**Hand-over after the visit: wall cabinet for country kitchens**

The customer furnishes country kitchens and wants a wooden wall cabinet with one glazed door and a cornice, for crockery and glasses. They expect to sell 60 a year, called off in tens. The maker is a small joinery. No tooling may be bought for this job.

**Place**
- Overall, shut: at most 700 wide, 1,700 high and 480 mm out from the wall.
- The left end stands tight against a tall unit whose front lines up with ours. The right end is in full view.
- It must hang without support from below. Walls are brick, or studs that the builder sets at 400 mm centres to suit us.
- The fitter needs at least 1.5 mm of adjustment each way after the wall is drilled.
- Two people lift it: 40 kg at most, empty.
- Heated rooms. Timber there swings between 8 and 12% moisture over the year. The door must not bind, and nothing may split.

**Use**
- As many levels as will fit with 400 mm clear height each, deep enough for 300 mm plates.
- 12 kg on each level. Shelves may sag 1 mm at most.
- Daylight should reach the whole inside, with no dark bars behind the door, but the contents should be blurred.
- No knob, handle or finger hole. Below the cornice, the shut front is flat to within 10 mm.
- The door opens at least 160°, in front of the neighbouring unit.
- People lean on it: 100 N anywhere along the door's free edge must do no harm.
- Children use the room, so any glass must break safely. A broken pane must be replaceable on site.

**Price**
- €650 ex works, to the trade.

The designer's answer:

**What the wall and the crockery ask for**

I start with the loads. Twelve kilograms is 118 N, and I size every level for 150 N. I do the same for the lean on the door.

Height settles the number of levels. Four at 400 mm, with three thin shelves, a 50 mm frame member at top and bottom and 22 mm of cornice above, come to 1,740 mm, which is too tall. Members of 30 mm would fit them into 1,700 mm, but at about 41 kg. So there are three levels: two shelves and the bottom board. The case is 1,480 high and the cornice brings it to 1,502. The clear heights are about 470, 442 and 456 mm.

An 18 mm wooden shelf would be lighter, but it shows as a dark bar behind the door. I choose 6 mm toughened glass, 556 x 348. Between the pin tips it spans 532 mm and carries 150 N plus its own 28 N. The sag is 5 x 178 x 532³ / (384 x 70,000 x 6,264) = 0.8 mm. A case at the full 700 mm overall would stretch that span to about 603 mm, and the sag to about 1.2 mm. I stay at 600 mm for the body.

The depth is a sum: 22 frame, 22 stop strip, 348 shelf with 7 of play, and 6 back make 405 mm.

**A case that swells as one**

Pine suits the price; oak would spend much of it on timber. Pine moves about 1% across the grain over the stated moisture swing, so a 383 mm deep side changes by about 4 mm. Top and bottom have their grain running from side to side, so they move front to back with the sides and can be glued into 6 mm housings. The back must not move, so it is 6 mm plywood, screwed into rebates, and it keeps the case square.

The panels are 18 mm thick. At 25 mm they would add 0.011 m³, or 5.5 kg, and take the cabinet past 40 kg.

Two 70 x 18 hanging rails run behind the top and bottom levels, with their ends housed in the sides. Cabinet and contents weigh about 800 N, so each of four wall screws takes about 200 N. The lower rail's rounded upper edge leaves 6 x 12 mm of flat at each end for the side to bear on, so the same 200 N is 2.8 MPa there, before the glue helps. C24 softwood is rated at 2.5 MPa across the grain, so the rails must become plywood. With the weight about 200 mm off the wall and the screws 1,310 mm apart in height, the top pair is pulled with 800 x 0.2 / 1.31 = 120 N. The screws stand 400 mm apart for the studs. Their 15 mm washer heads sit over 9 mm holes, which gives a 5 mm screw 2 mm each way.

**A flat front with nothing to pull**

A door laid over the front would stand 22 mm proud, so the door goes inside a face frame and lies flush. Only the 6 mm hinge knuckles stand out. The frame is 50 mm wide and 22 thick. Behind the stile that leaves 32 mm beside the opening, where the latch can be mounted.

With no handle, the door has to come out to the hand. I use a bought magnetic push latch. A 20 mm throw would leave the back of a 22 mm door still inside the frame, with nothing to grip. I take 38 mm, which leaves 16 mm for fingers. The latch is damped, so that the door stays on its magnet.

The latch releases at 2 mm of push and bottoms at 4. The pine block that carries it has two horns, 40 mm above and below the plunger, which stop the door at 3 mm. Being so close, they leave the stroke almost unaffected by a bowed door, and a hard push goes into wood. At 150 N, the two contacts of 8 x 20 mm see 0.5 MPa. Above and below the block, stop strips stand 8 mm behind the door. They catch it when someone leans on a corner, and keep the shelves out of its way.

Ordinary concealed hinges open about 110°. Butt hinges with the pin 3 mm in front of the face let the door lie flat in front of the neighbour. I use three of 80 x 40 mm, rated 30 kg a set. The door weighs about 7 kg, and its top hinge is pulled with 70 x 249 / 1,172 = 15 N.

**Glass and door frame**

Clear glass shows everything. Reeded glass, 4 mm and toughened, lets light in and blurs the contents. The pane stands on two rubber blocks in a 10 mm rebate, with 2 mm of room all round. An 8 mm lip and a bed of silicone hold it in front, and pinned pine beads behind. The beads prise out for a new pane.

The door's rails and hinged stile are 68 mm wide, with tenons 32 mm long and 40 wide. The free stile is 67 mm, which makes the gap beside it 3 mm; the other gaps are 2. The free edge is bevelled back by 2°. Left square, its rear corner would pass the frame at 2.4 mm; bevelled, it passes at 3.1.

**A cornice that stops at the neighbour**

The front run ends flush on the left and returns only on the right. The return's grain runs across the side's, so gluing it along its length would invite a split. It is fixed near the mitre, slides on two slotted screws, and ends 4 mm short of the wall. The profile steps outward all the way up, so ordinary cutters reach it from below.

**Making sixty a year**

The sides are glued panels, worked on the CNC router. Frame and door members are planed strip. Their mortises keep the cutter's round ends, and the tenons are rounded to match. Top, bottom, foot batten and beads are sawn and drilled. Glass, hinges, latch, pins, dowels and screws are bought.

The top, bottom and hanging rails are glued between the sides, then the foot batten goes in under the bottom. The face frame is glued up with its stop strips and set on five blind dowels at the left. Nine through dowels follow, five on the right and four along the foot. Then come the cornice, the latch on its block while the rear is still open, and the back. The door is glued, glazed and hung by dropping in the loose hinge pins. Wall screws, shelf pins and shelves go in on site, the shelves tilted through the opening.

**Check against the brief**

- Size: met, at 629 x 1,502 x 434 mm over the cornice.
- Mass: met, at about 35 kg: 21 of pine, 3 of plywood, 10 of glass and 1 of fittings.
- Levels: met, apart from one spot. The least clear height is 442 mm. The depth from the stop strips to the screw heads on the hanging rails is 334 mm. Behind the latch block, at the right of the middle level, it is only 287 mm, so large plates go beside or below the block. A latch and block 13 mm shorter would free the spot; otherwise the customer must be asked.
- Shelf load and sag: the glass bears 150 N at the middle with 10 MPa, of the 120 that toughened glass takes. The pins' hold, 9 mm deep in pine, is to be worked out for a stack in a corner. The very edge of an empty shelf takes an estimated 129 N before it tips, too near 118 N to call met. The sag is 0.8 mm at 150 N spread evenly. The stated 118 N in one stack at the middle gives just under 1 mm, or 1.1 mm in glass 0.2 mm thin, which its tolerance allows; all of it along one edge may give more, and is to be tested. The shelves must go to 8 mm: the stack then gives about 0.4 mm and the edge takes 172 N, for 2 kg more.
- Light and blur: met by glass shelves and a reeded pane.
- Flat front without a handle: met, 6 mm at the knuckles.
- Opening: met, 180° in front of the neighbour, with the door's top 30 mm below the cornice.
- Lean on the door: the stops are sized for 150 N, but the twist of the whole door at a corner is to be tested. So is a downward lean on the open door. At the free edge 100 N counts double, and with the door's weight that makes 7 + 2 x 10.2 = 27 kg: too much for hinges of 15 kg a set, but within the 30 kg of these.
- Safe glass and a replaceable pane: met.
- Wall and adjustment: met, 400 mm centres and 2 mm each way. The hold of the four screws in the customer's walls is to be tested.
- Moisture: the panels and the cornice are free to move. The hanging rails' ends cross the grain of the sides, and about 0.7 mm of swelling over their 70 mm meets 0.2 mm of room. Plywood rails would hardly swell, and those joints are to be tested with them. The two door stiles swell 1.4 mm together, and the frame's own stiles can swell 1 mm together. If the door is hung at its driest, that would close a 2 mm gap at the free edge. The gap there is 3 mm, which leaves 0.6 mm; binding is still to be tested over a year.
- Price: not costed. Pine, plain cutters and bought fittings serve it. Parts and hours must be summed against the €650 before release.
- Tooling: nothing special is drawn, but the joinery must confirm that it has the CNC router and a 5 mm ovolo cutter.

Some weak spots stay open. The latch stands 20 mm into the opening. Whether the door rests ajar on the magnet is still to be tested. An empty shelf, pushed to its worst position, may tip under about 129 N on its very edge; that too is an estimate to be tested. With the pins 288 mm apart it would be about 91 N, and a 118 N stack set down there could bring glass down on a child, so they stand 308 mm apart. The shelf's 28 N, 150 mm behind the front pins, holds 28 x 150 / 31 = 135 N on an edge 31 mm in front of them; at the rear it holds 28 x 143 / 31 = 129 N. At 320 mm apart, a shelf pushed askew could slip off its left rear pin. The wide wall holes rely on tight screws: if they slacken, the case can drop by 2 mm, or by 4 mm where the fitter has used all the upward adjustment. A close-fitting screw below each upper one, driven after levelling, must lock it; the model has none yet.

design.py (build123d, millimetres) builds the pieces and their assembly, and ends with product, the parts list, where each made piece names the folder of its shop programs. Its other words: bodies: what moves as one, the first standing still; joins: how the copies of a body hold; joints: a tree, each at 0 in the pose drawn; holds_by: the pair that keeps a setting, or hand, or load; stops: copies that meet at the end of a range; followers: pushed along until they touch; order: each copy with the way it comes from, and how far; show: about six seconds of the product at work; stands: false if it is held, hung or bolted down; mounted: what a wall, door or bench holds; carries: the load of its use; yearly: how many are made in a year; spec: the ratings, loads, sizes and flows of such a product; turn: leaves its place by turning.

FILE: design.py
"""Pine wall cabinet with a reeded glass door and a two-tier cornice."""
from math import atan, degrees, radians, tan

from build123d import *


LEFT, RIGHT = -1, 1
BOTH = (-1, 1)

# Case
WIDTH, DEPTH, HEIGHT = 600, 405, 1480
MID = HEIGHT / 2
# Sides, top and bottom are edge-glued from pine strips and swell together; each is drawn as one board
PANEL = 18
STOCK = 22  # thickness of face frame and door
FIT = 0.2  # room for glue in a joint
EASE = 1.5  # radius of the outer front edges
HOUSING = 6  # depth of the cross grooves in the sides
BACK_T, BACK_LAP = 6, 12  # plywood back and its rebate
HANGER_W, HANGER_R = 70, 6  # hanging rails
INSIDE = WIDTH - 2 * PANEL
SIDE_D = DEPTH - STOCK
BOARD_L, BOARD_D = INSIDE + 2 * HOUSING, SIDE_D - BACK_T
BACK_W = INSIDE + 2 * (BACK_LAP - FIT)

# Face frame
FRAME_W = 50
OPEN_W, OPEN_H = WIDTH - 2 * FRAME_W, HEIGHT - 2 * FRAME_W
BOARD_Z = (OPEN_H + PANEL) / 2  # top and bottom lie flush with the opening
MORTISE, GLUE_ROOM = 8, 1  # width, and depth beyond the tenon
FRAME_TENON_L, FRAME_TENON_W, FRAME_TENON_Z = 28, 28, 18  # length, width, and middle from the opening
DOWEL_D, DOWEL_PITCH = 8, 250
DOWEL_L, DOWEL_BLIND = 40, 16  # the left ones stop inside the stile
DOWEL_HOLE = DOWEL_L - DOWEL_BLIND + GLUE_ROOM
DOWEL_ZS = [i * DOWEL_PITCH for i in range(-2, 3)]
# The holes of the through dowels are bored after the frame is glued on; here each piece has its own
FOOT_OUTER_X, FOOT_INNER_X, FOOT_Z = 272, 80, 8  # the four dowels along the lower edge
FOOT_XS = (-FOOT_OUTER_X, -FOOT_INNER_X, FOOT_INNER_X, FOOT_OUTER_X)
BATTEN_H = FRAME_W - PANEL  # the batten that takes them carries the bottom's front edge

# Cornice: it returns on the right and ends flush on the left.
# Each tier is a fillet, an ovolo, a band and a fascia, from below.
FILLET, OVOLO, BAND, FASCIA = 4, 5, 3, 10
BAND_STEP, FASCIA_STEP = 1, 1
TIER = FILLET + OVOLO + BAND + FASCIA
TIER_OUT = (17, 29)  # how far each fascia stands out from the case
CORNICE_LAP = STOCK  # the upper tier lies on the case
CORNICE_XS = (-200, 0, 200)  # screws of the front run
RETURN_YS = (60, 210, 360)  # screws of the return: one hole, two slots
SLOT_W, SLOT_TRAVEL = 4, 6  # lets the side swell
RETURN_L = DEPTH - 4  # stays off the wall when the side shrinks

# Door
GAP, DOOR_FRAME = 2, 68
FREE_GAP = 3  # at the free edge, which takes up the swelling of all the stiles
FREE_STILE = DOOR_FRAME + GAP - FREE_GAP
DOOR_W, DOOR_H = OPEN_W - GAP - FREE_GAP, OPEN_H - 2 * GAP
SIGHT_W, SIGHT_H = DOOR_W - DOOR_FRAME - FREE_STILE, DOOR_H - 2 * DOOR_FRAME
LIP = 8
REBATE = 10
DOOR_TENON_L, DOOR_TENON_W, DOOR_TENON_Z = 32, 40, 32  # length, width, and middle from the glazed opening
DOOR_TENON_Y = LIP + MORTISE / 2
BACK_BEVEL = 2  # degrees, on the free edge

# Glazing
REED, REED_RISE = 12, 1.2
GLASS_T, GLASS_ROOM, BEDDING = 4, 2, 1
REBATE_W, REBATE_H = SIGHT_W + 2 * REBATE, SIGHT_H + 2 * REBATE
PANE_W, PANE_H = REBATE_W - 2 * GLASS_ROOM, REBATE_H - 2 * GLASS_ROOM
BEAD_T = STOCK - LIP - BEDDING - GLASS_T
BEAD_Y = STOCK - BEAD_T / 2
BLOCK_L, BLOCK_X = 40, 100  # setting blocks
BRAD_D, BRAD_L, BRAD_PILOT = 1.4, 25, 1.2
BRAD_XS, BRAD_ZS = (-130, 0, 130), (-560, -280, 0, 280, 560)

# Countersunk wood screws, as diameter and length
HINGE_SCREW, BACK_SCREW, LATCH_SCREW, STRIKE_SCREW = (3.5, 20), (3, 25), (3, 20), (3, 16)
CORNICE_SCREW, BLOCK_SCREW, STOP_SCREW = (3, 45), (3.5, 45), (3.5, 35)
PILOT = {3: 2, 3.5: 2.5}
CLEAR = {3: 3.4, 3.5: 3.9}
BACK_X = INSIDE / 2 + BACK_LAP / 2
BACK_XS, BACK_ZS = (-180, 0, 180), [i * 200 for i in range(-3, 4)]
BACK_HOLES = [(s * BACK_X, z) for s in BOTH for z in BACK_ZS] + [(x, s * BOARD_Z) for s in BOTH for x in BACK_XS]

# Washer-head wall screws in wide holes, so that the case can be set level and plumb before they are tightened
WALL_D, WALL_L, WALL_PITCH, WALL_HEAD, WALL_HEAD_H, WALL_HOLE = 5, 70, 2.2, 15, 3, 9
WALL_X, HANGER_Z = 200, (OPEN_H - HANGER_W) / 2  # for studs at 400 centres
WALL_HOLES = [(s * WALL_X, t * HANGER_Z) for s in BOTH for t in BOTH]

# Loose-pin butt hinges
HINGE_L, KNUCKLE, HINGE_PITCH = 80, 6, 586
LEAF_W, LEAF_T, LEAF_R = 20, 2, 4
HINGE_PIN, PIN_HEAD, PIN_HEAD_H, HINGE_PLAY = 3, 5, 1.5, 0.1
HINGE_HOLES = (-28, 0, 28)
HINGE_X, HINGE_Y = -(OPEN_W - GAP) / 2, -KNUCKLE / 2
HINGE_ZS = (-HINGE_PITCH, 0, HINGE_PITCH)
HINGE_SCREW_ZS = [z + h for z in HINGE_ZS for h in HINGE_HOLES]
RECESS_L, RECESS_W = HINGE_L + FIT, LEAF_W + HINGE_Y

# Magnetic push latch, on a block behind the middle of the door's free edge: a push frees its sprung
# plunger, which moves the door out until fingers get behind it, and the next push locks it in again.
# The plunger is damped, so that the door stays on the magnet.
LATCH_L, LATCH_W, LATCH_H, LATCH_WALL, LATCH_AXIS = 80, 16, 20, 4, 12
FLANGE_W, FLANGE_T, FLANGE_HOLES = 38, 3, (-13, 13)
PLUNGER_D, TIP_D, TIP_L, PLUNGER_PLAY = 7, 10, 4, 0.2
RELEASE, STROKE, THROW = 2, 4, 38  # the plunger lets go, bottoms, and springs out
GUIDE_L = LATCH_L - 2 * LATCH_WALL - STROKE - THROW
STRIKE_W, STRIKE_L, STRIKE_T, STRIKE_HOLES = 14, 42, 2, (-14, 14)
LATCH_X, LATCH_Y = OPEN_W / 2 - LATCH_AXIS, STOCK + STRIKE_T + TIP_L + STROKE
MOUNT_T, MOUNT_D, MOUNT_L, MOUNT_HOLES = FRAME_W - PANEL, 90, 120, (-30, 30)  # the latch block
MOUNT_BAY = 80  # the latch lies between the block's two horns
MOUNT_HOLE_Y = LATCH_Y + LATCH_L / 2 - STOCK

# The horns end the push after the latch lets go and before it bottoms. The stop strips above and below stand
# further back: they catch a door that is forced at a corner, and keep the shelves out of the push stroke.
PUSH, STOP_GAP = (RELEASE + STROKE) / 2, 8
STOP_W, STOP_T, STOP_L, STOP_LAP = 42, STOCK, (OPEN_H - MOUNT_L) / 2 - 2, 12
STOP_ZS, STOP_HOLE_X, STOP_HOLES = [s * (OPEN_H + MOUNT_L) / 4 for s in BOTH], 15, (-270, 0, 270)

# Loose glass shelves on sleeved 5 mm pins. Stop strips and back keep them from sliding; all round there is
# room for toughened glass, which comes within 2 of its size (EN 12150), and for the wood's movement.
SHELF_L, SHELF_D, SHELF_T = INSIDE - 8, BOARD_D - STOP_T - 7, 6
SHELF_Y = (STOP_T + BOARD_D) / 2
PIN_D, PIN_DEPTH, PIN_PITCH = 5, 10, 32
PIN_L, PIN_OUT, SLEEVE_D = 25, 16, 7
RIB_D, COLLAR_D, COLLAR_T = 5.2, 10, 1.5  # a pin's ribbed shank, and the collar that the shelf's end traps
PIN_YS = [STOP_T + 16, STOP_T + 324]  # near the shelf's edges, yet under it even when it is pushed askew
SHELF_ZS = [s * 7 * PIN_PITCH for s in BOTH]
PIN_ZS = [z + i * PIN_PITCH for z in SHELF_ZS for i in (-1, 0, 1)]

FROM_FRONT = (Align.CENTER, Align.MIN, Align.CENTER)
STANDING = (Align.CENTER, Align.CENTER, Align.MIN)
HANGING = (Align.CENTER, Align.CENTER, Align.MAX)


def facing(normal, points):
    """Places on a face that looks along normal."""
    return Locations(*[Plane(p, z_dir=normal).location for p in points])


def pilot(screw, through):
    """Diameter and depth of the pilot hole for a screw that first passes another piece."""
    return PILOT[screw[0]], screw[1] - through + 1


def pilot_hole(screw, through):
    d, depth = pilot(screw, through)
    Hole(d / 2, depth)


def screw_hole(screw):
    CounterSinkHole(CLEAR[screw[0]] / 2, screw[0], counter_sink_angle=90)


def make_left_side():
    """Origin: middle of the outer front edge."""
    with BuildPart() as side:
        Box(PANEL, SIDE_D, HEIGHT, align=(Align.MIN, Align.MIN, Align.CENTER))
        with BuildSketch(Plane.YZ.offset(PANEL)) as housings:
            with Locations([(SIDE_D / 2, s * BOARD_Z) for s in BOTH]):
                Rectangle(SIDE_D, PANEL + FIT)
            with Locations([(BOARD_D - PANEL, s * HANGER_Z) for s in BOTH]):
                Rectangle(PANEL + BACK_T, HANGER_W + FIT, align=(Align.MIN, Align.CENTER))
            fillet(housings.vertices().group_by(Axis.X)[1].sort_by(Axis.Y)[1:3], HANGER_R)
        extrude(amount=-HOUSING, mode=Mode.SUBTRACT)
        with Locations((PANEL, BOARD_D, 0)):
            Box(2 * BACK_LAP, BACK_T, HEIGHT, align=FROM_FRONT, mode=Mode.SUBTRACT)
        with facing((1, 0, 0), [(PANEL, y, z) for y in PIN_YS for z in PIN_ZS]):
            Hole(PIN_D / 2, PIN_DEPTH)
        with facing((0, -1, 0), [(PANEL / 2, 0, z) for z in DOWEL_ZS]):
            Hole(DOWEL_D / 2, DOWEL_HOLE)
        with facing((0, 1, 0), [(WIDTH / 2 - BACK_X, BOARD_D, z) for z in BACK_ZS]):
            pilot_hole(BACK_SCREW, BACK_T)
    return side.part


def make_right_side():
    with BuildPart() as side:
        add(make_left_side().mirror(Plane.YZ))
        with Locations([(-PANEL / 2, y - STOCK, MID) for y in RETURN_YS]):
            pilot_hole(CORNICE_SCREW, TIER)
        with facing((-1, 0, 0), [(-PANEL, MOUNT_HOLE_Y, z) for z in MOUNT_HOLES]):
            pilot_hole(BLOCK_SCREW, MOUNT_T)
    return side.part


def make_case_board():
    """Top or bottom. Origin: middle of the front edge."""
    with BuildPart() as board:
        Box(BOARD_L, BOARD_D, PANEL, align=FROM_FRONT)
        with facing((0, 1, 0), [(x, BOARD_D, 0) for x in BACK_XS]):
            pilot_hole(BACK_SCREW, BACK_T)
    return board.part


def make_back():
    with BuildPart() as back:
        Box(BACK_W, BACK_T, HEIGHT, align=FROM_FRONT)
        with facing((0, 1, 0), [(x, BACK_T, z) for x, z in BACK_HOLES]):
            screw_hole(BACK_SCREW)
        with facing((0, 1, 0), [(x, BACK_T, z) for x, z in WALL_HOLES]):
            Hole(WALL_HOLE / 2)
    return back.part


def make_hanging_rail():
    with BuildPart() as rail:
        Box(BOARD_L, PANEL, HANGER_W, align=FROM_FRONT)
        fillet(rail.edges().group_by(Axis.Y)[0].sort_by(Axis.Z)[0], HANGER_R)
        with facing((0, -1, 0), [(s * WALL_X, 0, 0) for s in BOTH]):
            Hole(WALL_HOLE / 2)
    return rail.part


def make_foot_batten():
    """Origin: middle of the lower front edge."""
    with BuildPart() as batten:
        Box(INSIDE, STOCK, BATTEN_H, align=(Align.CENTER, Align.MIN, Align.MIN))
        with facing((0, -1, 0), [(x, 0, FOOT_Z) for x in FOOT_XS]):
            Hole(DOWEL_D / 2)
    return batten.part


def make_shelf():
    with BuildPart() as shelf:
        Box(SHELF_L, SHELF_D, SHELF_T, align=STANDING)
    return shelf.part


def make_latch_block():
    """Origin: middle of the front edge of the face that carries the latch."""
    with BuildPart() as block:
        Box(MOUNT_T, MOUNT_D, MOUNT_L, align=(Align.MIN, Align.MIN, Align.CENTER))
        with Locations([(-STOP_LAP / 2, PUSH, s * (MOUNT_L + MOUNT_BAY) / 4) for s in BOTH]):
            Box(STOP_LAP, MOUNT_D - PUSH, (MOUNT_L - MOUNT_BAY) / 2, align=FROM_FRONT)
        with facing((-1, 0, 0), [(0, MOUNT_HOLE_Y, z) for z in MOUNT_HOLES]):
            screw_hole(BLOCK_SCREW)
        with facing((-1, 0, 0), [(0, MOUNT_HOLE_Y, z) for z in FLANGE_HOLES]):
            pilot_hole(LATCH_SCREW, FLANGE_T)
    return block.part


def make_door_stop():
    """Origin: on the inner rear edge of the frame stile."""
    with BuildPart() as stop:
        with Locations((STOP_W / 2 - STOP_LAP, 0, 0)):
            Box(STOP_W, STOP_T, STOP_L, align=FROM_FRONT)
        Box(STOP_LAP, STOP_GAP, STOP_L, align=(Align.MAX, Align.MIN, Align.CENTER), mode=Mode.SUBTRACT)
        with facing((0, 1, 0), [(STOP_HOLE_X, STOP_T, z) for z in STOP_HOLES]):
            screw_hole(STOP_SCREW)
    return stop.part


def mortises(x, y, z, tenon_l, tenon_w):
    """The two round-ended mortises in a stile's edge at x"""
    with BuildPart() as slots:
        with BuildSketch(Plane.YZ.offset(x)):
            with Locations((y, z), (y, -z)):
                SlotOverall(tenon_w + FIT, MORTISE, rotation=90)
        extrude(amount=tenon_l + GLUE_ROOM, both=True)
    return slots.part


def tenons(shoulder, y, z, tenon_l, tenon_w):
    """A rail's two tenons, rounded to fill their mortises"""
    with BuildPart() as tongues:
        with BuildSketch(Plane.YZ):
            with Locations((y, z)):
                SlotOverall(tenon_w, MORTISE - FIT, rotation=90)
        extrude(amount=shoulder + tenon_l, both=True)
    return tongues.part


def with_hinge_recesses(stile, x, way):
    """A stile with three recesses in its edge at x, which looks left or right."""
    with BuildPart() as recessed:
        add(stile)
        with BuildSketch(Plane.YZ.offset(x)):
            with Locations([(0, z) for z in HINGE_ZS]):
                RectangleRounded(2 * RECESS_W, RECESS_L, LEAF_R)
        extrude(amount=-way * LEAF_T, mode=Mode.SUBTRACT)
        with facing((way, 0, 0), [(x - way * LEAF_T, STOCK / 2, z) for z in HINGE_SCREW_ZS]):
            pilot_hole(HINGE_SCREW, LEAF_T)
    return recessed.part


def frame_stile(hand, dowel_depth):
    """Origin: middle of the inner front edge."""
    with BuildPart() as stile:
        with Locations((hand * FRAME_W / 2, 0, 0)):
            Box(FRAME_W, STOCK, HEIGHT, align=FROM_FRONT)
        fillet(stile.edges().sort_by_distance((hand * FRAME_W, 0, 0))[0], EASE)
        add(mortises(0, STOCK / 2, OPEN_H / 2 + FRAME_TENON_Z, FRAME_TENON_L, FRAME_TENON_W), mode=Mode.SUBTRACT)
        with facing((0, 1, 0), [(hand * (FRAME_W - PANEL / 2), STOCK, z) for z in DOWEL_ZS]):
            Hole(DOWEL_D / 2, dowel_depth)
        with facing((0, -1, 0), [(hand * (FOOT_OUTER_X - OPEN_W / 2), 0, FOOT_Z - MID)]):
            Hole(DOWEL_D / 2)
    return stile.part


def make_left_frame_stile():
    return with_hinge_recesses(frame_stile(LEFT, DOWEL_BLIND), 0, RIGHT)


def make_right_frame_stile():
    with BuildPart() as stile:
        add(frame_stile(RIGHT, STOCK))
        with facing((0, 1, 0), [(STOP_HOLE_X, STOCK, z + h) for z in STOP_ZS for h in STOP_HOLES]):
            pilot_hole(STOP_SCREW, STOP_T)
    return stile.part


def frame_rail():
    """Origin: middle of the front edge beside the opening."""
    with BuildPart() as rail:
        Box(OPEN_W, STOCK, FRAME_W, align=(Align.CENTER, Align.MIN, Align.MIN))
        add(tenons(OPEN_W / 2, STOCK / 2, FRAME_TENON_Z, FRAME_TENON_L, FRAME_TENON_W))
    return rail.part


def make_bottom_frame_rail():
    with BuildPart() as rail:
        add(frame_rail())
        with facing((0, -1, 0), [(s * FOOT_INNER_X, 0, FRAME_W - FOOT_Z) for s in BOTH]):
            Hole(DOWEL_D / 2)
    return rail.part


def make_top_frame_rail():
    with BuildPart() as rail:
        add(frame_rail())
        with Locations([(x, STOCK / 2, FRAME_W) for x in CORNICE_XS]):
            pilot_hole(CORNICE_SCREW, TIER)
    return rail.part


def door_stile_section(hand, width, bevel):
    return [(0, 0), (hand * width, 0), (hand * (width - STOCK * tan(radians(bevel))), STOCK), (0, STOCK)][::hand]


def door_stile(hand, width, bevel):
    """Origin: middle of the front edge beside the glass."""
    with BuildPart() as stile:
        with BuildSketch():
            Polygon(*door_stile_section(hand, width, bevel), align=None)
        extrude(amount=DOOR_H / 2, both=True)
        fillet(stile.edges().group_by(Axis.Y)[0].sort_by_distance((0, 0, 0))[1:], EASE)
        with Locations((0, LIP, 0)):
            Box(2 * REBATE, STOCK, DOOR_H, align=FROM_FRONT, mode=Mode.SUBTRACT)
        add(mortises(hand * REBATE, DOOR_TENON_Y, SIGHT_H / 2 + DOOR_TENON_Z, DOOR_TENON_L, DOOR_TENON_W), mode=Mode.SUBTRACT)
    return stile.part


def make_left_door_stile():
    return with_hinge_recesses(door_stile(LEFT, DOOR_FRAME, 0), -DOOR_FRAME, LEFT)


def make_right_door_stile():
    with BuildPart() as stile:
        add(door_stile(RIGHT, FREE_STILE, BACK_BEVEL))
        with facing((0, 1, 0), [(LATCH_X - SIGHT_W / 2, STOCK, z) for z in STRIKE_HOLES]):
            pilot_hole(STRIKE_SCREW, STRIKE_T)
    return stile.part


def make_door_rail():
    """Origin: middle of the front edge beside the glass. The long rear shoulders fill the stiles' rebates."""
    with BuildPart() as rail:
        Box(SIGHT_W, LIP, DOOR_FRAME, align=(Align.CENTER, Align.MIN, Align.MIN))
        fillet(rail.edges().group_by(Axis.Y)[0].sort_by(Axis.Z)[-1], EASE)
        with Locations((0, LIP, (DOOR_FRAME + REBATE) / 2)):
            Box(REBATE_W, STOCK - LIP, DOOR_FRAME - REBATE, align=FROM_FRONT)
        add(tenons(REBATE_W / 2, DOOR_TENON_Y, DOOR_TENON_Z, DOOR_TENON_L, DOOR_TENON_W))
    return rail.part


def moulding(start, end):
    """A length of cornice along x. It stands out toward -y, and z = 0 is its underside."""
    with BuildPart() as run:
        with BuildSketch(Plane.YZ.offset(start)):
            for tier, out in enumerate(TIER_OUT):
                band = out - FASCIA_STEP
                ovolo = band - BAND_STEP
                foot, z = ovolo - OVOLO, tier * TIER
                with BuildLine():
                    arc = RadiusArc((-ovolo, z + FILLET + OVOLO), (-foot, z + FILLET), -OVOLO)
                    Polyline(arc @ 1, (-foot, z), (tier * CORNICE_LAP, z), (tier * CORNICE_LAP, z + TIER), (-out, z + TIER),
                             (-out, z + TIER - FASCIA), (-band, z + TIER - FASCIA), (-band, z + FILLET + OVOLO), arc @ 0)
                make_face()
        extrude(amount=end - start, dir=(1, 0, 0))
    return run.part


def mitre(x, hand):
    """Cuts the left or right end of a strip at 45 degrees through (x, 0), long toward -y."""
    split(bisect_by=Plane((x, 0, 0), z_dir=(-hand, -1, 0)))


def make_front_cornice():
    with BuildPart() as cornice:
        add(moulding(-WIDTH / 2, WIDTH / 2 + TIER_OUT[1]))
        mitre(WIDTH / 2, RIGHT)
        with Locations([(x, STOCK / 2, 2 * TIER) for x in CORNICE_XS]):
            screw_hole(CORNICE_SCREW)
    return cornice.part


def make_cornice_return():
    """Origin: at the case's front corner."""
    d = CORNICE_SCREW[0]
    with BuildPart() as cornice:
        add(moulding(-TIER_OUT[1], RETURN_L))
        mitre(0, LEFT)
        with Locations((RETURN_YS[0], PANEL / 2, 2 * TIER)):
            screw_hole(CORNICE_SCREW)
        for width, depth, taper in ((SLOT_W, TIER, 0), (2 * d, d / 2, 45)):  # countersunk slots
            with BuildSketch(Plane.XY.offset(2 * TIER)):
                with Locations([(x, PANEL / 2) for x in RETURN_YS[1:]]):
                    SlotCenterToCenter(SLOT_TRAVEL, width)
            extrude(amount=-depth, taper=taper, mode=Mode.SUBTRACT)
    return cornice.part


def bead(length, brads):
    """Origin: middle of the face that looks into the glazed opening."""
    with BuildPart() as strip:
        Box(length + 2 * REBATE, REBATE, BEAD_T, align=(Align.CENTER, Align.MAX, Align.CENTER))
        for hand in BOTH:
            mitre(hand * length / 2, hand)
        with facing((0, 1, 0), [(x, 0, 0) for x in brads]):
            Hole(BRAD_PILOT / 2)
    return strip.part


def make_long_bead():
    return bead(SIGHT_H, BRAD_ZS)


def make_short_bead():
    return bead(SIGHT_W, BRAD_XS)


def make_pane():
    """The reeds' crests lie on y = 0."""
    half = SIGHT_W // REED // 2 + 1
    with BuildPart() as pane:
        with BuildSketch():
            with BuildLine():
                for i in range(-half, half):
                    ThreePointArc((i * REED, REED_RISE), ((i + 0.5) * REED, 0), ((i + 1) * REED, REED_RISE))
                Polyline((half * REED, REED_RISE), (half * REED, GLASS_T), (-half * REED, GLASS_T), (-half * REED, REED_RISE))
            make_face()
            Rectangle(PANE_W, 3 * GLASS_T, mode=Mode.INTERSECT)
        extrude(amount=PANE_H / 2, both=True)
    return pane.part

def make_bedding():
    with BuildPart() as bedding:
        with BuildSketch(Plane.XZ):
            Rectangle(REBATE_W, REBATE_H)
            Rectangle(SIGHT_W, SIGHT_H, mode=Mode.SUBTRACT)
        extrude(amount=-BEDDING)
    return bedding.part


def make_setting_block():
    with BuildPart() as block:
        Box(BLOCK_L, GLASS_T, GLASS_ROOM, align=(Align.CENTER, Align.MIN, Align.MIN))
    return block.part

def hinge_leaf(hand, own, other):
    """Origin: middle of the pin. Of the five knuckles, some are its own and some the other leaf's."""
    step = HINGE_L / 5
    with BuildPart() as leaf:
        with Locations((hand * (GAP + LEAF_T) / 2, 0, 0)):
            Box(LEAF_T, LEAF_W, HINGE_L, align=FROM_FRONT)
        fillet(leaf.edges().filter_by(Axis.X).group_by(Axis.Y)[-1], LEAF_R)
        with Locations([(0, 0, i * step) for i in own]):
            Cylinder(KNUCKLE / 2, step)
        with Locations([(0, 0, i * step) for i in other]):
            Box(2 * KNUCKLE, KNUCKLE + 2 * HINGE_PLAY, step + HINGE_PLAY, mode=Mode.SUBTRACT)
        Hole(HINGE_PIN / 2)
        with facing((-hand, 0, 0), [(hand * GAP / 2, STOCK / 2 - HINGE_Y, z) for z in HINGE_HOLES]):
            screw_hole(HINGE_SCREW)
    return leaf.part


def make_frame_leaf():
    return hinge_leaf(LEFT, (-2, 0, 2), (-1, 1))


def make_door_leaf():
    return hinge_leaf(RIGHT, (-1, 1), (-2, 0, 2))


def make_hinge_pin():
    with BuildPart() as pin:
        Cylinder(PIN_HEAD / 2, PIN_HEAD_H, align=STANDING)
        fillet(pin.edges().sort_by(Axis.Z)[-1], PIN_HEAD_H / 2)
        Cylinder((HINGE_PIN - HINGE_PLAY / 2) / 2, HINGE_L, align=HANGING)
    return pin.part


def make_latch_body():
    """Origin: middle of the front edge of its mounting face."""
    with BuildPart() as body:
        with BuildSketch(Plane.XZ):
            Rectangle(LATCH_W, LATCH_H, align=(Align.CENTER, Align.MIN))
            Rectangle(FLANGE_W, FLANGE_T, align=(Align.CENTER, Align.MIN))
        extrude(amount=-LATCH_L)
        with facing((0, 1, 0), [(0, LATCH_WALL, LATCH_AXIS)]):
            Cylinder((PLUNGER_D + PLUNGER_PLAY) / 2, LATCH_WALL, align=HANGING, mode=Mode.SUBTRACT)
            Cylinder((TIP_D + PLUNGER_PLAY) / 2, THROW + GUIDE_L + STROKE, align=STANDING, mode=Mode.SUBTRACT)
        with Locations([(x, LATCH_L / 2, FLANGE_T) for x in FLANGE_HOLES]):
            screw_hole(LATCH_SCREW)
    return body.part


def make_latch_plunger():
    """Origin: face of the magnet."""
    neck = TIP_L + STROKE + LATCH_WALL + THROW
    with BuildPart() as plunger:
        Cylinder(TIP_D / 2, TIP_L, align=HANGING)
        Cylinder(PLUNGER_D / 2, neck, align=HANGING)
        with Locations((0, 0, -neck)):
            Cylinder(TIP_D / 2, GUIDE_L, align=HANGING)
    return plunger.part


def make_strike():
    """Origin: on the door, in line with the plunger."""
    with BuildPart() as strike:
        with BuildSketch(Plane.XZ):
            SlotOverall(STRIKE_L, STRIKE_W, rotation=90)
        extrude(amount=-STRIKE_T)
        with facing((0, 1, 0), [(0, STRIKE_T, z) for z in STRIKE_HOLES]):
            screw_hole(STRIKE_SCREW)
    return strike.part


def make_screw(d, length):
    with BuildPart() as screw:
        with BuildSketch(Plane.XZ):
            Polygon((0, 0), (0, -length), (d / 25, -length), (d / 2, 1.2 * d - length), (d / 2, -d / 2), (d, 0), align=None)
        revolve()
    return screw.part


def make_wall_screw():
    r = WALL_D / 2
    with BuildPart() as screw:
        with BuildSketch(Plane.XZ):
            Polygon((0, WALL_HEAD_H), (0, -WALL_L), (r / 10, -WALL_L), (r, WALL_D - WALL_L), (r, 0),
                    (WALL_HEAD / 2, 0), (WALL_HEAD / 2, WALL_HEAD_H / 2), (WALL_D, WALL_HEAD_H), align=None)
        revolve()
    return screw.part


def make_pin(d, length):
    """A dowel, or the shank of a shelf pin."""
    with BuildPart() as pin:
        Cylinder(d / 2, length, align=HANGING)
        chamfer(pin.edges().sort_by(Axis.Z)[0], d / 8)
    return pin.part


def make_shelf_pin():
    with BuildPart() as pin:
        add(make_pin(RIB_D, PIN_L))
        Cylinder(SLEEVE_D / 2, PIN_OUT, align=HANGING)
        with Locations((0, 0, -PIN_OUT)):
            Cylinder(COLLAR_D / 2, COLLAR_T, align=STANDING)
    return pin.part


def make_brad():
    r = BRAD_D / 2
    with BuildPart() as brad:
        with BuildSketch(Plane.XZ):
            Polygon((0, 0), (0, -BRAD_L), (r / 5, -BRAD_L), (r, 3 * r - BRAD_L), (r, -BRAD_D), (1.4 * r, 0), align=None)
        revolve()
    return brad.part


def copies(name, last, first=1):
    return [f"{name}-{i}" for i in range(first, last + 1)]


if __name__ == "__main__":
    hanging_rail, shelf, door_rail = make_hanging_rail(), make_shelf(), make_door_rail()
    long_bead, short_bead, setting_block = make_long_bead(), make_short_bead(), make_setting_block()
    frame_leaf, door_leaf, hinge_pin = make_frame_leaf(), make_door_leaf(), make_hinge_pin()
    dowel, shelf_pin, brad = make_pin(DOWEL_D - FIT / 2, DOWEL_L), make_shelf_pin(), make_brad()
    hinge_screw, back_screw, latch_screw = make_screw(*HINGE_SCREW), make_screw(*BACK_SCREW), make_screw(*LATCH_SCREW)
    cornice_screw, wall_screw = make_screw(*CORNICE_SCREW), make_wall_screw()
    block_screw, stop_screw, strike_screw = make_screw(*BLOCK_SCREW), make_screw(*STOP_SCREW), make_screw(*STRIKE_SCREW)
    case_board, door_stop = make_case_board(), make_door_stop()
    HEAD_FRONT, HEAD_REAR, HEAD_LEFT = (90, 0, 0), (-90, 0, 0), (0, -90, 0)
    assembly = Compound(children=[
        Location((-WIDTH / 2, STOCK, MID)) * make_left_side(),  # Left side-1
        Location((WIDTH / 2, STOCK, MID)) * make_right_side(),  # Right side-1
        Location((0, STOCK, MID + BOARD_Z)) * case_board,  # Case board-1
        Location((0, STOCK, MID - BOARD_Z)) * case_board,  # Case board-2
        Location((0, DEPTH - BACK_T - PANEL, MID + HANGER_Z)) * hanging_rail,  # Hanging rail-1
        Location((0, DEPTH - BACK_T - PANEL, MID - HANGER_Z), (0, 180, 0)) * hanging_rail,  # Hanging rail-2
        Location((0, STOCK, 0)) * make_foot_batten(),  # Foot batten-1
        Location((0, DEPTH - BACK_T, MID)) * make_back(),  # Back-1
        *[Location((x, DEPTH, MID + z), HEAD_REAR) * back_screw for x, z in BACK_HOLES],  # Back screw
        *[Location((x, DEPTH - BACK_T - PANEL, MID + z), HEAD_FRONT) * wall_screw for x, z in WALL_HOLES],  # Wall screw
        *[Location((s * (INSIDE / 2 - PIN_OUT), STOCK + y, MID + z), (0, -s * 90, 0)) * shelf_pin
          for s in BOTH for z in SHELF_ZS for y in PIN_YS],  # Shelf pin
        *[Location((0, STOCK + SHELF_Y, MID + z + SLEEVE_D / 2)) * shelf for z in SHELF_ZS],  # Shelf
        Location((-OPEN_W / 2, 0, MID)) * make_left_frame_stile(),  # Left frame stile-1
        Location((OPEN_W / 2, 0, MID)) * make_right_frame_stile(),  # Right frame stile-1
        Location((0, 0, MID + OPEN_H / 2)) * make_top_frame_rail(),  # Top frame rail-1
        Location((0, 0, MID - OPEN_H / 2), (0, 180, 0)) * make_bottom_frame_rail(),  # Bottom frame rail-1
        *[Location((-(WIDTH - PANEL) / 2, STOCK - DOWEL_BLIND + DOWEL_L, MID + z), HEAD_REAR) * dowel for z in DOWEL_ZS],  # Dowel
        *[Location(((WIDTH - PANEL) / 2, 0, MID + z), HEAD_FRONT) * dowel for z in DOWEL_ZS],  # Dowel
        *[Location((x, 0, FOOT_Z), HEAD_FRONT) * dowel for x in FOOT_XS],  # Dowel
        Location((0, 0, HEIGHT - TIER)) * make_front_cornice(),  # Front cornice-1
        Location((WIDTH / 2, 0, HEIGHT - TIER), (0, 0, 90)) * make_cornice_return(),  # Cornice return-1
        *[Location((x, STOCK / 2, HEIGHT + TIER)) * cornice_screw for x in CORNICE_XS],  # Cornice screw
        *[Location(((WIDTH - PANEL) / 2, y, HEIGHT + TIER)) * cornice_screw for y in RETURN_YS],  # Cornice screw
        Location((-SIGHT_W / 2, 0, MID)) * make_left_door_stile(),  # Left door stile-1
        Location((SIGHT_W / 2, 0, MID)) * make_right_door_stile(),  # Right door stile-1
        Location((0, 0, MID + SIGHT_H / 2)) * door_rail,  # Door rail-1
        Location((0, 0, MID - SIGHT_H / 2), (0, 180, 0)) * door_rail,  # Door rail-2
        Location((0, LIP, MID)) * make_bedding(),  # Bedding-1
        *[Location((s * BLOCK_X, LIP + BEDDING, MID - REBATE_H / 2)) * setting_block for s in BOTH],  # Setting block
        Location((0, LIP + BEDDING, MID)) * make_pane(),  # Pane-1
        *[Location((s * SIGHT_W / 2, BEAD_Y, MID), (90, 0, s * 90)) * long_bead for s in BOTH],  # Long bead
        *[Location((0, BEAD_Y, MID + s * SIGHT_H / 2), (-s * 90, 0, 0)) * short_bead for s in BOTH],  # Short bead
        *[Location((s * SIGHT_W / 2, BEAD_Y, MID + z), (0, -s * 90, 0)) * brad for s in BOTH for z in BRAD_ZS],  # Brad
        *[Location((x, BEAD_Y, MID + s * SIGHT_H / 2), (90 + s * 90, 0, 0)) * brad for s in BOTH for x in BRAD_XS],  # Brad
        *[Location((HINGE_X, HINGE_Y, MID + z)) * frame_leaf for z in HINGE_ZS],  # Frame leaf
        *[Location((HINGE_X, HINGE_Y, MID + z)) * door_leaf for z in HINGE_ZS],  # Door leaf
        *[Location((HINGE_X, HINGE_Y, MID + z + HINGE_L / 2)) * hinge_pin for z in HINGE_ZS],  # Hinge pin
        *[Location((HINGE_X + s * GAP / 2, STOCK / 2, MID + z), (0, -s * 90, 0)) * hinge_screw
          for s in BOTH for z in HINGE_SCREW_ZS],  # Hinge screw
        *[Location((OPEN_W / 2, STOCK, MID + z)) * door_stop for z in STOP_ZS],  # Door stop
        *[Location((OPEN_W / 2 + STOP_HOLE_X, STOCK + STOP_T, MID + z + h), HEAD_REAR) * stop_screw
          for z in STOP_ZS for h in STOP_HOLES],  # Stop screw
        Location((OPEN_W / 2, STOCK, MID)) * make_latch_block(),  # Latch block-1
        *[Location((OPEN_W / 2, STOCK + MOUNT_HOLE_Y, MID + z), HEAD_LEFT) * block_screw for z in MOUNT_HOLES],  # Block screw
        Location((OPEN_W / 2, LATCH_Y, MID), HEAD_LEFT) * make_latch_body(),  # Latch body-1
        Location((LATCH_X, STOCK + STRIKE_T, MID), HEAD_FRONT) * make_latch_plunger(),  # Latch plunger-1
        *[Location((OPEN_W / 2 - FLANGE_T, STOCK + MOUNT_HOLE_Y, MID + z), HEAD_LEFT) * latch_screw for z in FLANGE_HOLES],  # Latch screw
        Location((LATCH_X, STOCK, MID)) * make_strike(),  # Strike-1
        *[Location((LATCH_X, STOCK + STRIKE_T, MID + z), HEAD_REAR) * strike_screw for z in STRIKE_HOLES],  # Strike screw
    ])

STAIN = "#d99a55 pine"
HINGE = f"loose-pin butt hinge {HINGE_L} x {2 * LEAF_W}, antique brass, 30 kg a set of three"
LATCH = {"bought": f"damped magnetic push latch for doors to 10 kg, 20 N, release {RELEASE}, throw {THROW} in 0.5 s, adjustable tip",
         "material": "ABS", "finish": "brown plastic"}  # its spring, damper, locking cam and magnet are not drawn
PRESSED, AJAR = -degrees(PUSH / DOOR_W), degrees(THROW / (LATCH_X - HINGE_X))
FOLDED_BACK = 180 + 2 * degrees(atan(-HINGE_Y / FRAME_W))  # the door meets the frame's outer edge
HINGE_LINE = {"at": [HINGE_X, HINGE_Y, MID], "axis": [0, 0, -1]}
SIDES = ["Left side-1", "Right side-1"]
FRAME_STILES, FRAME_RAILS = ["Left frame stile-1", "Right frame stile-1"], ["Top frame rail-1", "Bottom frame rail-1"]
DOOR_STILES, DOOR_RAILS = ["Left door stile-1", "Right door stile-1"], copies("Door rail", 2)
DOOR_STEPS = [
    {"put": ["Left door stile-1"]},
    {"put": DOOR_RAILS, "from": [1, 0, 0], "travel": 60},
    {"put": ["Right door stile-1"], "from": [1, 0, 0], "travel": 60},
    {"put": ["Bedding-1"], "in_place": "poured"},  # gunned in wet
    {"put": copies("Setting block", 2), "from": [0, 1, 0], "travel": 30},
    {"put": ["Pane-1"], "from": [0, 1, 0], "travel": 30},
    {"put": copies("Long bead", 2), "from": [0, 1, 0], "travel": 30},
    {"put": copies("Short bead", 2), "from": [0, 1, 0], "travel": 30},
    {"put": copies("Brad", 5), "from": [1, 0, 0], "travel": 30},
    {"put": copies("Brad", 10, 6), "from": [-1, 0, 0], "travel": 30},
    {"put": copies("Brad", 13, 11), "from": [0, 0, 1], "travel": 30},
    {"put": copies("Brad", 16, 14), "from": [0, 0, -1], "travel": 30},
    {"put": copies("Door leaf", 3), "from": [-1, 0, 0], "travel": 30},
    {"put": copies("Hinge screw", 18, 10), "from": [-1, 0, 0], "travel": 30},
    {"put": ["Strike-1"], "from": [0, 1, 0], "travel": 30},
    {"put": copies("Strike screw", 2), "from": [0, 1, 0], "travel": 30},
]

product = {
    "name": "Pine wall cabinet with reeded glass door",
    "yearly": 60,
    "pieces": {
        **{name: {"folder": name.lower().replace(" ", "_"), "material": "pine", "finish": STAIN} for name in (
            "Left side", "Right side", "Case board", "Hanging rail", "Foot batten", "Left frame stile", "Right frame stile",
            "Top frame rail", "Bottom frame rail", "Front cornice", "Cornice return", "Latch block", "Door stop",
            "Left door stile", "Right door stile", "Door rail", "Long bead", "Short bead")},
        "Back": {"folder": "back", "material": "plywood", "finish": STAIN},
        "Pane": {"bought": f"toughened reeded glass {PANE_W} x {PANE_H} x {GLASS_T}", "material": "glass", "finish": "#8a9692 frosted glass"},
        "Bedding": {"bought": "clear silicone glazing sealant", "material": "silicone", "finish": "clear"},
        "Setting block": {"bought": f"glazing block {BLOCK_L} x {GLASS_T} x {GLASS_ROOM}", "material": "rubber EPDM", "finish": "black rubber"},
        "Brad": {"bought": f"brad nail {BRAD_D} x {BRAD_L}", "material": "steel", "finish": "zinc steel"},
        "Dowel": {"bought": f"beech dowel {DOWEL_D} x {DOWEL_L}", "material": "beech", "finish": "#96683c beech"},
        # The glass meets only a PVC sleeve and its collar, drawn in one with the steel pin
        "Shelf pin": {"bought": f"ribbed shelf pin {PIN_D} x {PIN_L} with collared PVC sleeve", "material": "steel", "finish": "nickel"},
        "Shelf": {"bought": f"toughened glass shelf {SHELF_L} x {SHELF_D} x {SHELF_T}", "material": "glass", "finish": "clear"},
        **{name: {"bought": f"{name.lower()} of a {HINGE}", "material": "brass", "finish": "#6b5b3e brass"}
           for name in ("Frame leaf", "Door leaf", "Hinge pin")},
        "Latch body": LATCH, "Latch plunger": LATCH,
        "Strike": {"bought": "strike plate for a magnetic push latch", "material": "steel", "finish": "zinc steel"},
        **{name: {"bought": "WOOD {}x{}".format(*size)} for name, size in (
            ("Hinge screw", HINGE_SCREW), ("Back screw", BACK_SCREW), ("Latch screw", LATCH_SCREW),
            ("Strike screw", STRIKE_SCREW), ("Block screw", BLOCK_SCREW), ("Stop screw", STOP_SCREW), ("Cornice screw", CORNICE_SCREW))},
        "Wall screw": {"bought": f"washer-head wood screw {WALL_D} x {WALL_L}", "material": "steel", "finish": "zinc steel",
                       "threads": [{"male": True, "d": WALL_D, "pitch": -WALL_PITCH, "from": [0, 0, 0], "to": [0, 0, -WALL_L]}]},
    },
    "bodies": {"case": [], "door": [copy for step in DOOR_STEPS for copy in step["put"]], "plunger": ["Latch plunger-1"]},
    "joins": [
        *[[board, side, "glue"] for board in ("Case board-1", "Case board-2", *copies("Hanging rail", 2)) for side in SIDES],
        ["Hanging rail-1", "Case board-1", "glue"], ["Hanging rail-2", "Case board-2", "glue"],
        *[[rail, stile, "glue"] for rail in FRAME_RAILS for stile in FRAME_STILES],
        *[[frame, case, "glue"] for frame, case in zip(FRAME_STILES + FRAME_RAILS, SIDES + ["Case board-1", "Case board-2"])],
        *[[dowel, pair[i // 5], "glue"] for i, dowel in enumerate(copies("Dowel", 10)) for pair in (SIDES, FRAME_STILES)],
        *[["Foot batten-1", other, "glue"] for other in ("Case board-2", "Bottom frame rail-1", *FRAME_STILES, *copies("Dowel", 14, 11))],
        ["Dowel-11", "Left frame stile-1", "glue"], ["Dowel-14", "Right frame stile-1", "glue"],
        *[[dowel, "Bottom frame rail-1", "glue"] for dowel in copies("Dowel", 13, 12)],
        *[["Front cornice-1", other, "glue"] for other in ("Top frame rail-1", *FRAME_STILES, "Cornice return-1")],
        *[[block, "Right frame stile-1", "glue"] for block in ("Latch block-1", *copies("Door stop", 2))],
        ["Latch block-1", "Right side-1", "glue"],
        *[[rail, stile, "glue"] for rail in DOOR_RAILS for stile in DOOR_STILES],
        *[["Bedding-1", other, "glue"] for other in ("Pane-1", *DOOR_STILES, *DOOR_RAILS)],
        *[[block, "Door rail-2", "glue"] for block in copies("Setting block", 2)],
        *[[pin, leaf, "rests"] for pin, leaf in zip(copies("Hinge pin", 3), copies("Frame leaf", 3))],
        *[[pin, SIDES[i // 4], "press"] for i, pin in enumerate(copies("Shelf pin", 8))],
        *[[f"Shelf-{i % 4 // 2 + 1}", pin, "rests"] for i, pin in enumerate(copies("Shelf pin", 8))],
    ],
    "joints": [
        {"name": "door", "type": "hinge", "on": "case", "moves": "door", **HINGE_LINE,
         "range": [PRESSED, FOLDED_BACK], "holds_by": ["Latch plunger-1", "Strike-1"]},
        {"name": "plunger", "type": "slide", "on": "case", "moves": "plunger", "at": [LATCH_X, LATCH_Y, MID], "axis": [0, -1, 0],
         "range": [-STROKE, THROW]},
    ],
    "stops": [
        *[{"joint": "plunger", "at": end, "between": ["Latch plunger-1", "Latch body-1"]} for end in (-STROKE, THROW)],
        {"joint": "door", "at": PRESSED, "between": ["Right door stile-1", "Latch block-1"]},
        {"joint": "door", "at": FOLDED_BACK, "between": ["Left door stile-1", "Left frame stile-1"]},
    ],
    # The plunger follows the door out only after a push has unlocked it
    "followers": [{"joint": "plunger", "between": ["Latch plunger-1", "Strike-1"], "toward": 1}],
    "order": [
        {"put": ["Left side-1"]},
        {"put": ["Case board-1", "Case board-2"], "from": [1, 0, 0], "travel": 30},
        {"put": copies("Hanging rail", 2), "from": [0, 1, 0], "travel": 40},
        {"put": ["Right side-1"], "from": [1, 0, 0], "travel": 30},
        {"put": ["Foot batten-1"], "from": [0, 0, -1], "travel": 40},
        {"put": copies("Dowel", 5), "from": [0, -1, 0], "travel": 50},
        {"group": "face frame", "steps": [
            {"put": ["Left frame stile-1"]},
            {"put": FRAME_RAILS, "from": [1, 0, 0], "travel": 50},
            {"put": ["Right frame stile-1"], "from": [1, 0, 0], "travel": 50},
            {"put": copies("Door stop", 2), "from": [0, 1, 0], "travel": 30},
            {"put": copies("Stop screw", 2 * len(STOP_HOLES)), "from": [0, 1, 0], "travel": 60}]},
        {"put": ["@face frame"], "from": [0, -1, 0], "travel": 50},
        {"put": copies("Dowel", 14, 6), "from": [0, -1, 0], "travel": 50},
        {"put": ["Front cornice-1"], "from": [0, 0, 1], "travel": 50},
        {"put": ["Cornice return-1"], "from": [0, 0, 1], "travel": 50},
        {"put": copies("Cornice screw", len(CORNICE_XS + RETURN_YS)), "from": [0, 0, 1], "travel": 60},
        *[{"put": put, "path": [[-80, 0, 0], [0, -160, 0]]} for put in (
            ["Latch block-1"], copies("Block screw", 2), ["Latch body-1", "Latch plunger-1"], copies("Latch screw", 2))],
        {"put": ["Back-1"], "from": [0, 1, 0], "travel": 30},
        {"put": copies("Back screw", len(BACK_HOLES)), "from": [0, 1, 0], "travel": 40},
        {"put": copies("Frame leaf", 3), "from": [1, 0, 0], "travel": 30},
        {"put": copies("Hinge screw", 9), "from": [1, 0, 0], "travel": 30},
        # Wall screws, pins and shelves go in last, on site, through the open door
        {"put": copies("Wall screw", 4), "from": [0, -1, 0], "travel": 80},
        {"put": copies("Shelf pin", 4), "path": [[60, 0, 0], [0, -DEPTH, 0]]},
        {"put": copies("Shelf pin", 8, 5), "path": [[-60, 0, 0], [0, -DEPTH, 0]]},
        *[{"put": [shelf], "turn": {"at": [SHELF_L / 2, 0, MID + z + SLEEVE_D / 2 + SHELF_T], "axis": [0, 1, 0], "angle": 35},
           "path": [[-FRAME_W, 0, 0], [0, -DEPTH - FRAME_W, 0]]} for shelf, z in zip(copies("Shelf", 2), SHELF_ZS)],
        {"group": "door", "steps": DOOR_STEPS},
        {"put": ["@door"], "turn": {**HINGE_LINE, "angle": 90}, "from": [0, -1, 0], "travel": 60},
        {"put": copies("Hinge pin", 3), "from": [0, 0, 1], "travel": HINGE_L + 5},
    ],
    "show": [
        {"move": {"door": PRESSED}, "seconds": 0.5}, {"move": {"door": AJAR}, "seconds": 0.5},
        {"move": {"door": 120}, "seconds": 2.3}, {"move": {"door": PRESSED}, "seconds": 2.3},
        {"move": {"door": 0}, "seconds": 0.4},
    ],

    "carries": [{"on": [board], "newtons": 150} for board in (*copies("Shelf", 2), "Case board-2")],
    "stands": False,
    "mounted": ["Back-1", *copies("Wall screw", 4)],  # the screws clamp rails and back to the wall

    "spec": {"size": [WIDTH + TIER_OUT[1], None, HEIGHT + TIER],
             "loads": [{"on": "Right door stile-1", "newtons": 150, "way": [0, 1, 0], "at": [LATCH_X, 0, MID + z]} for z in (0, SIGHT_H / 2)]},
}
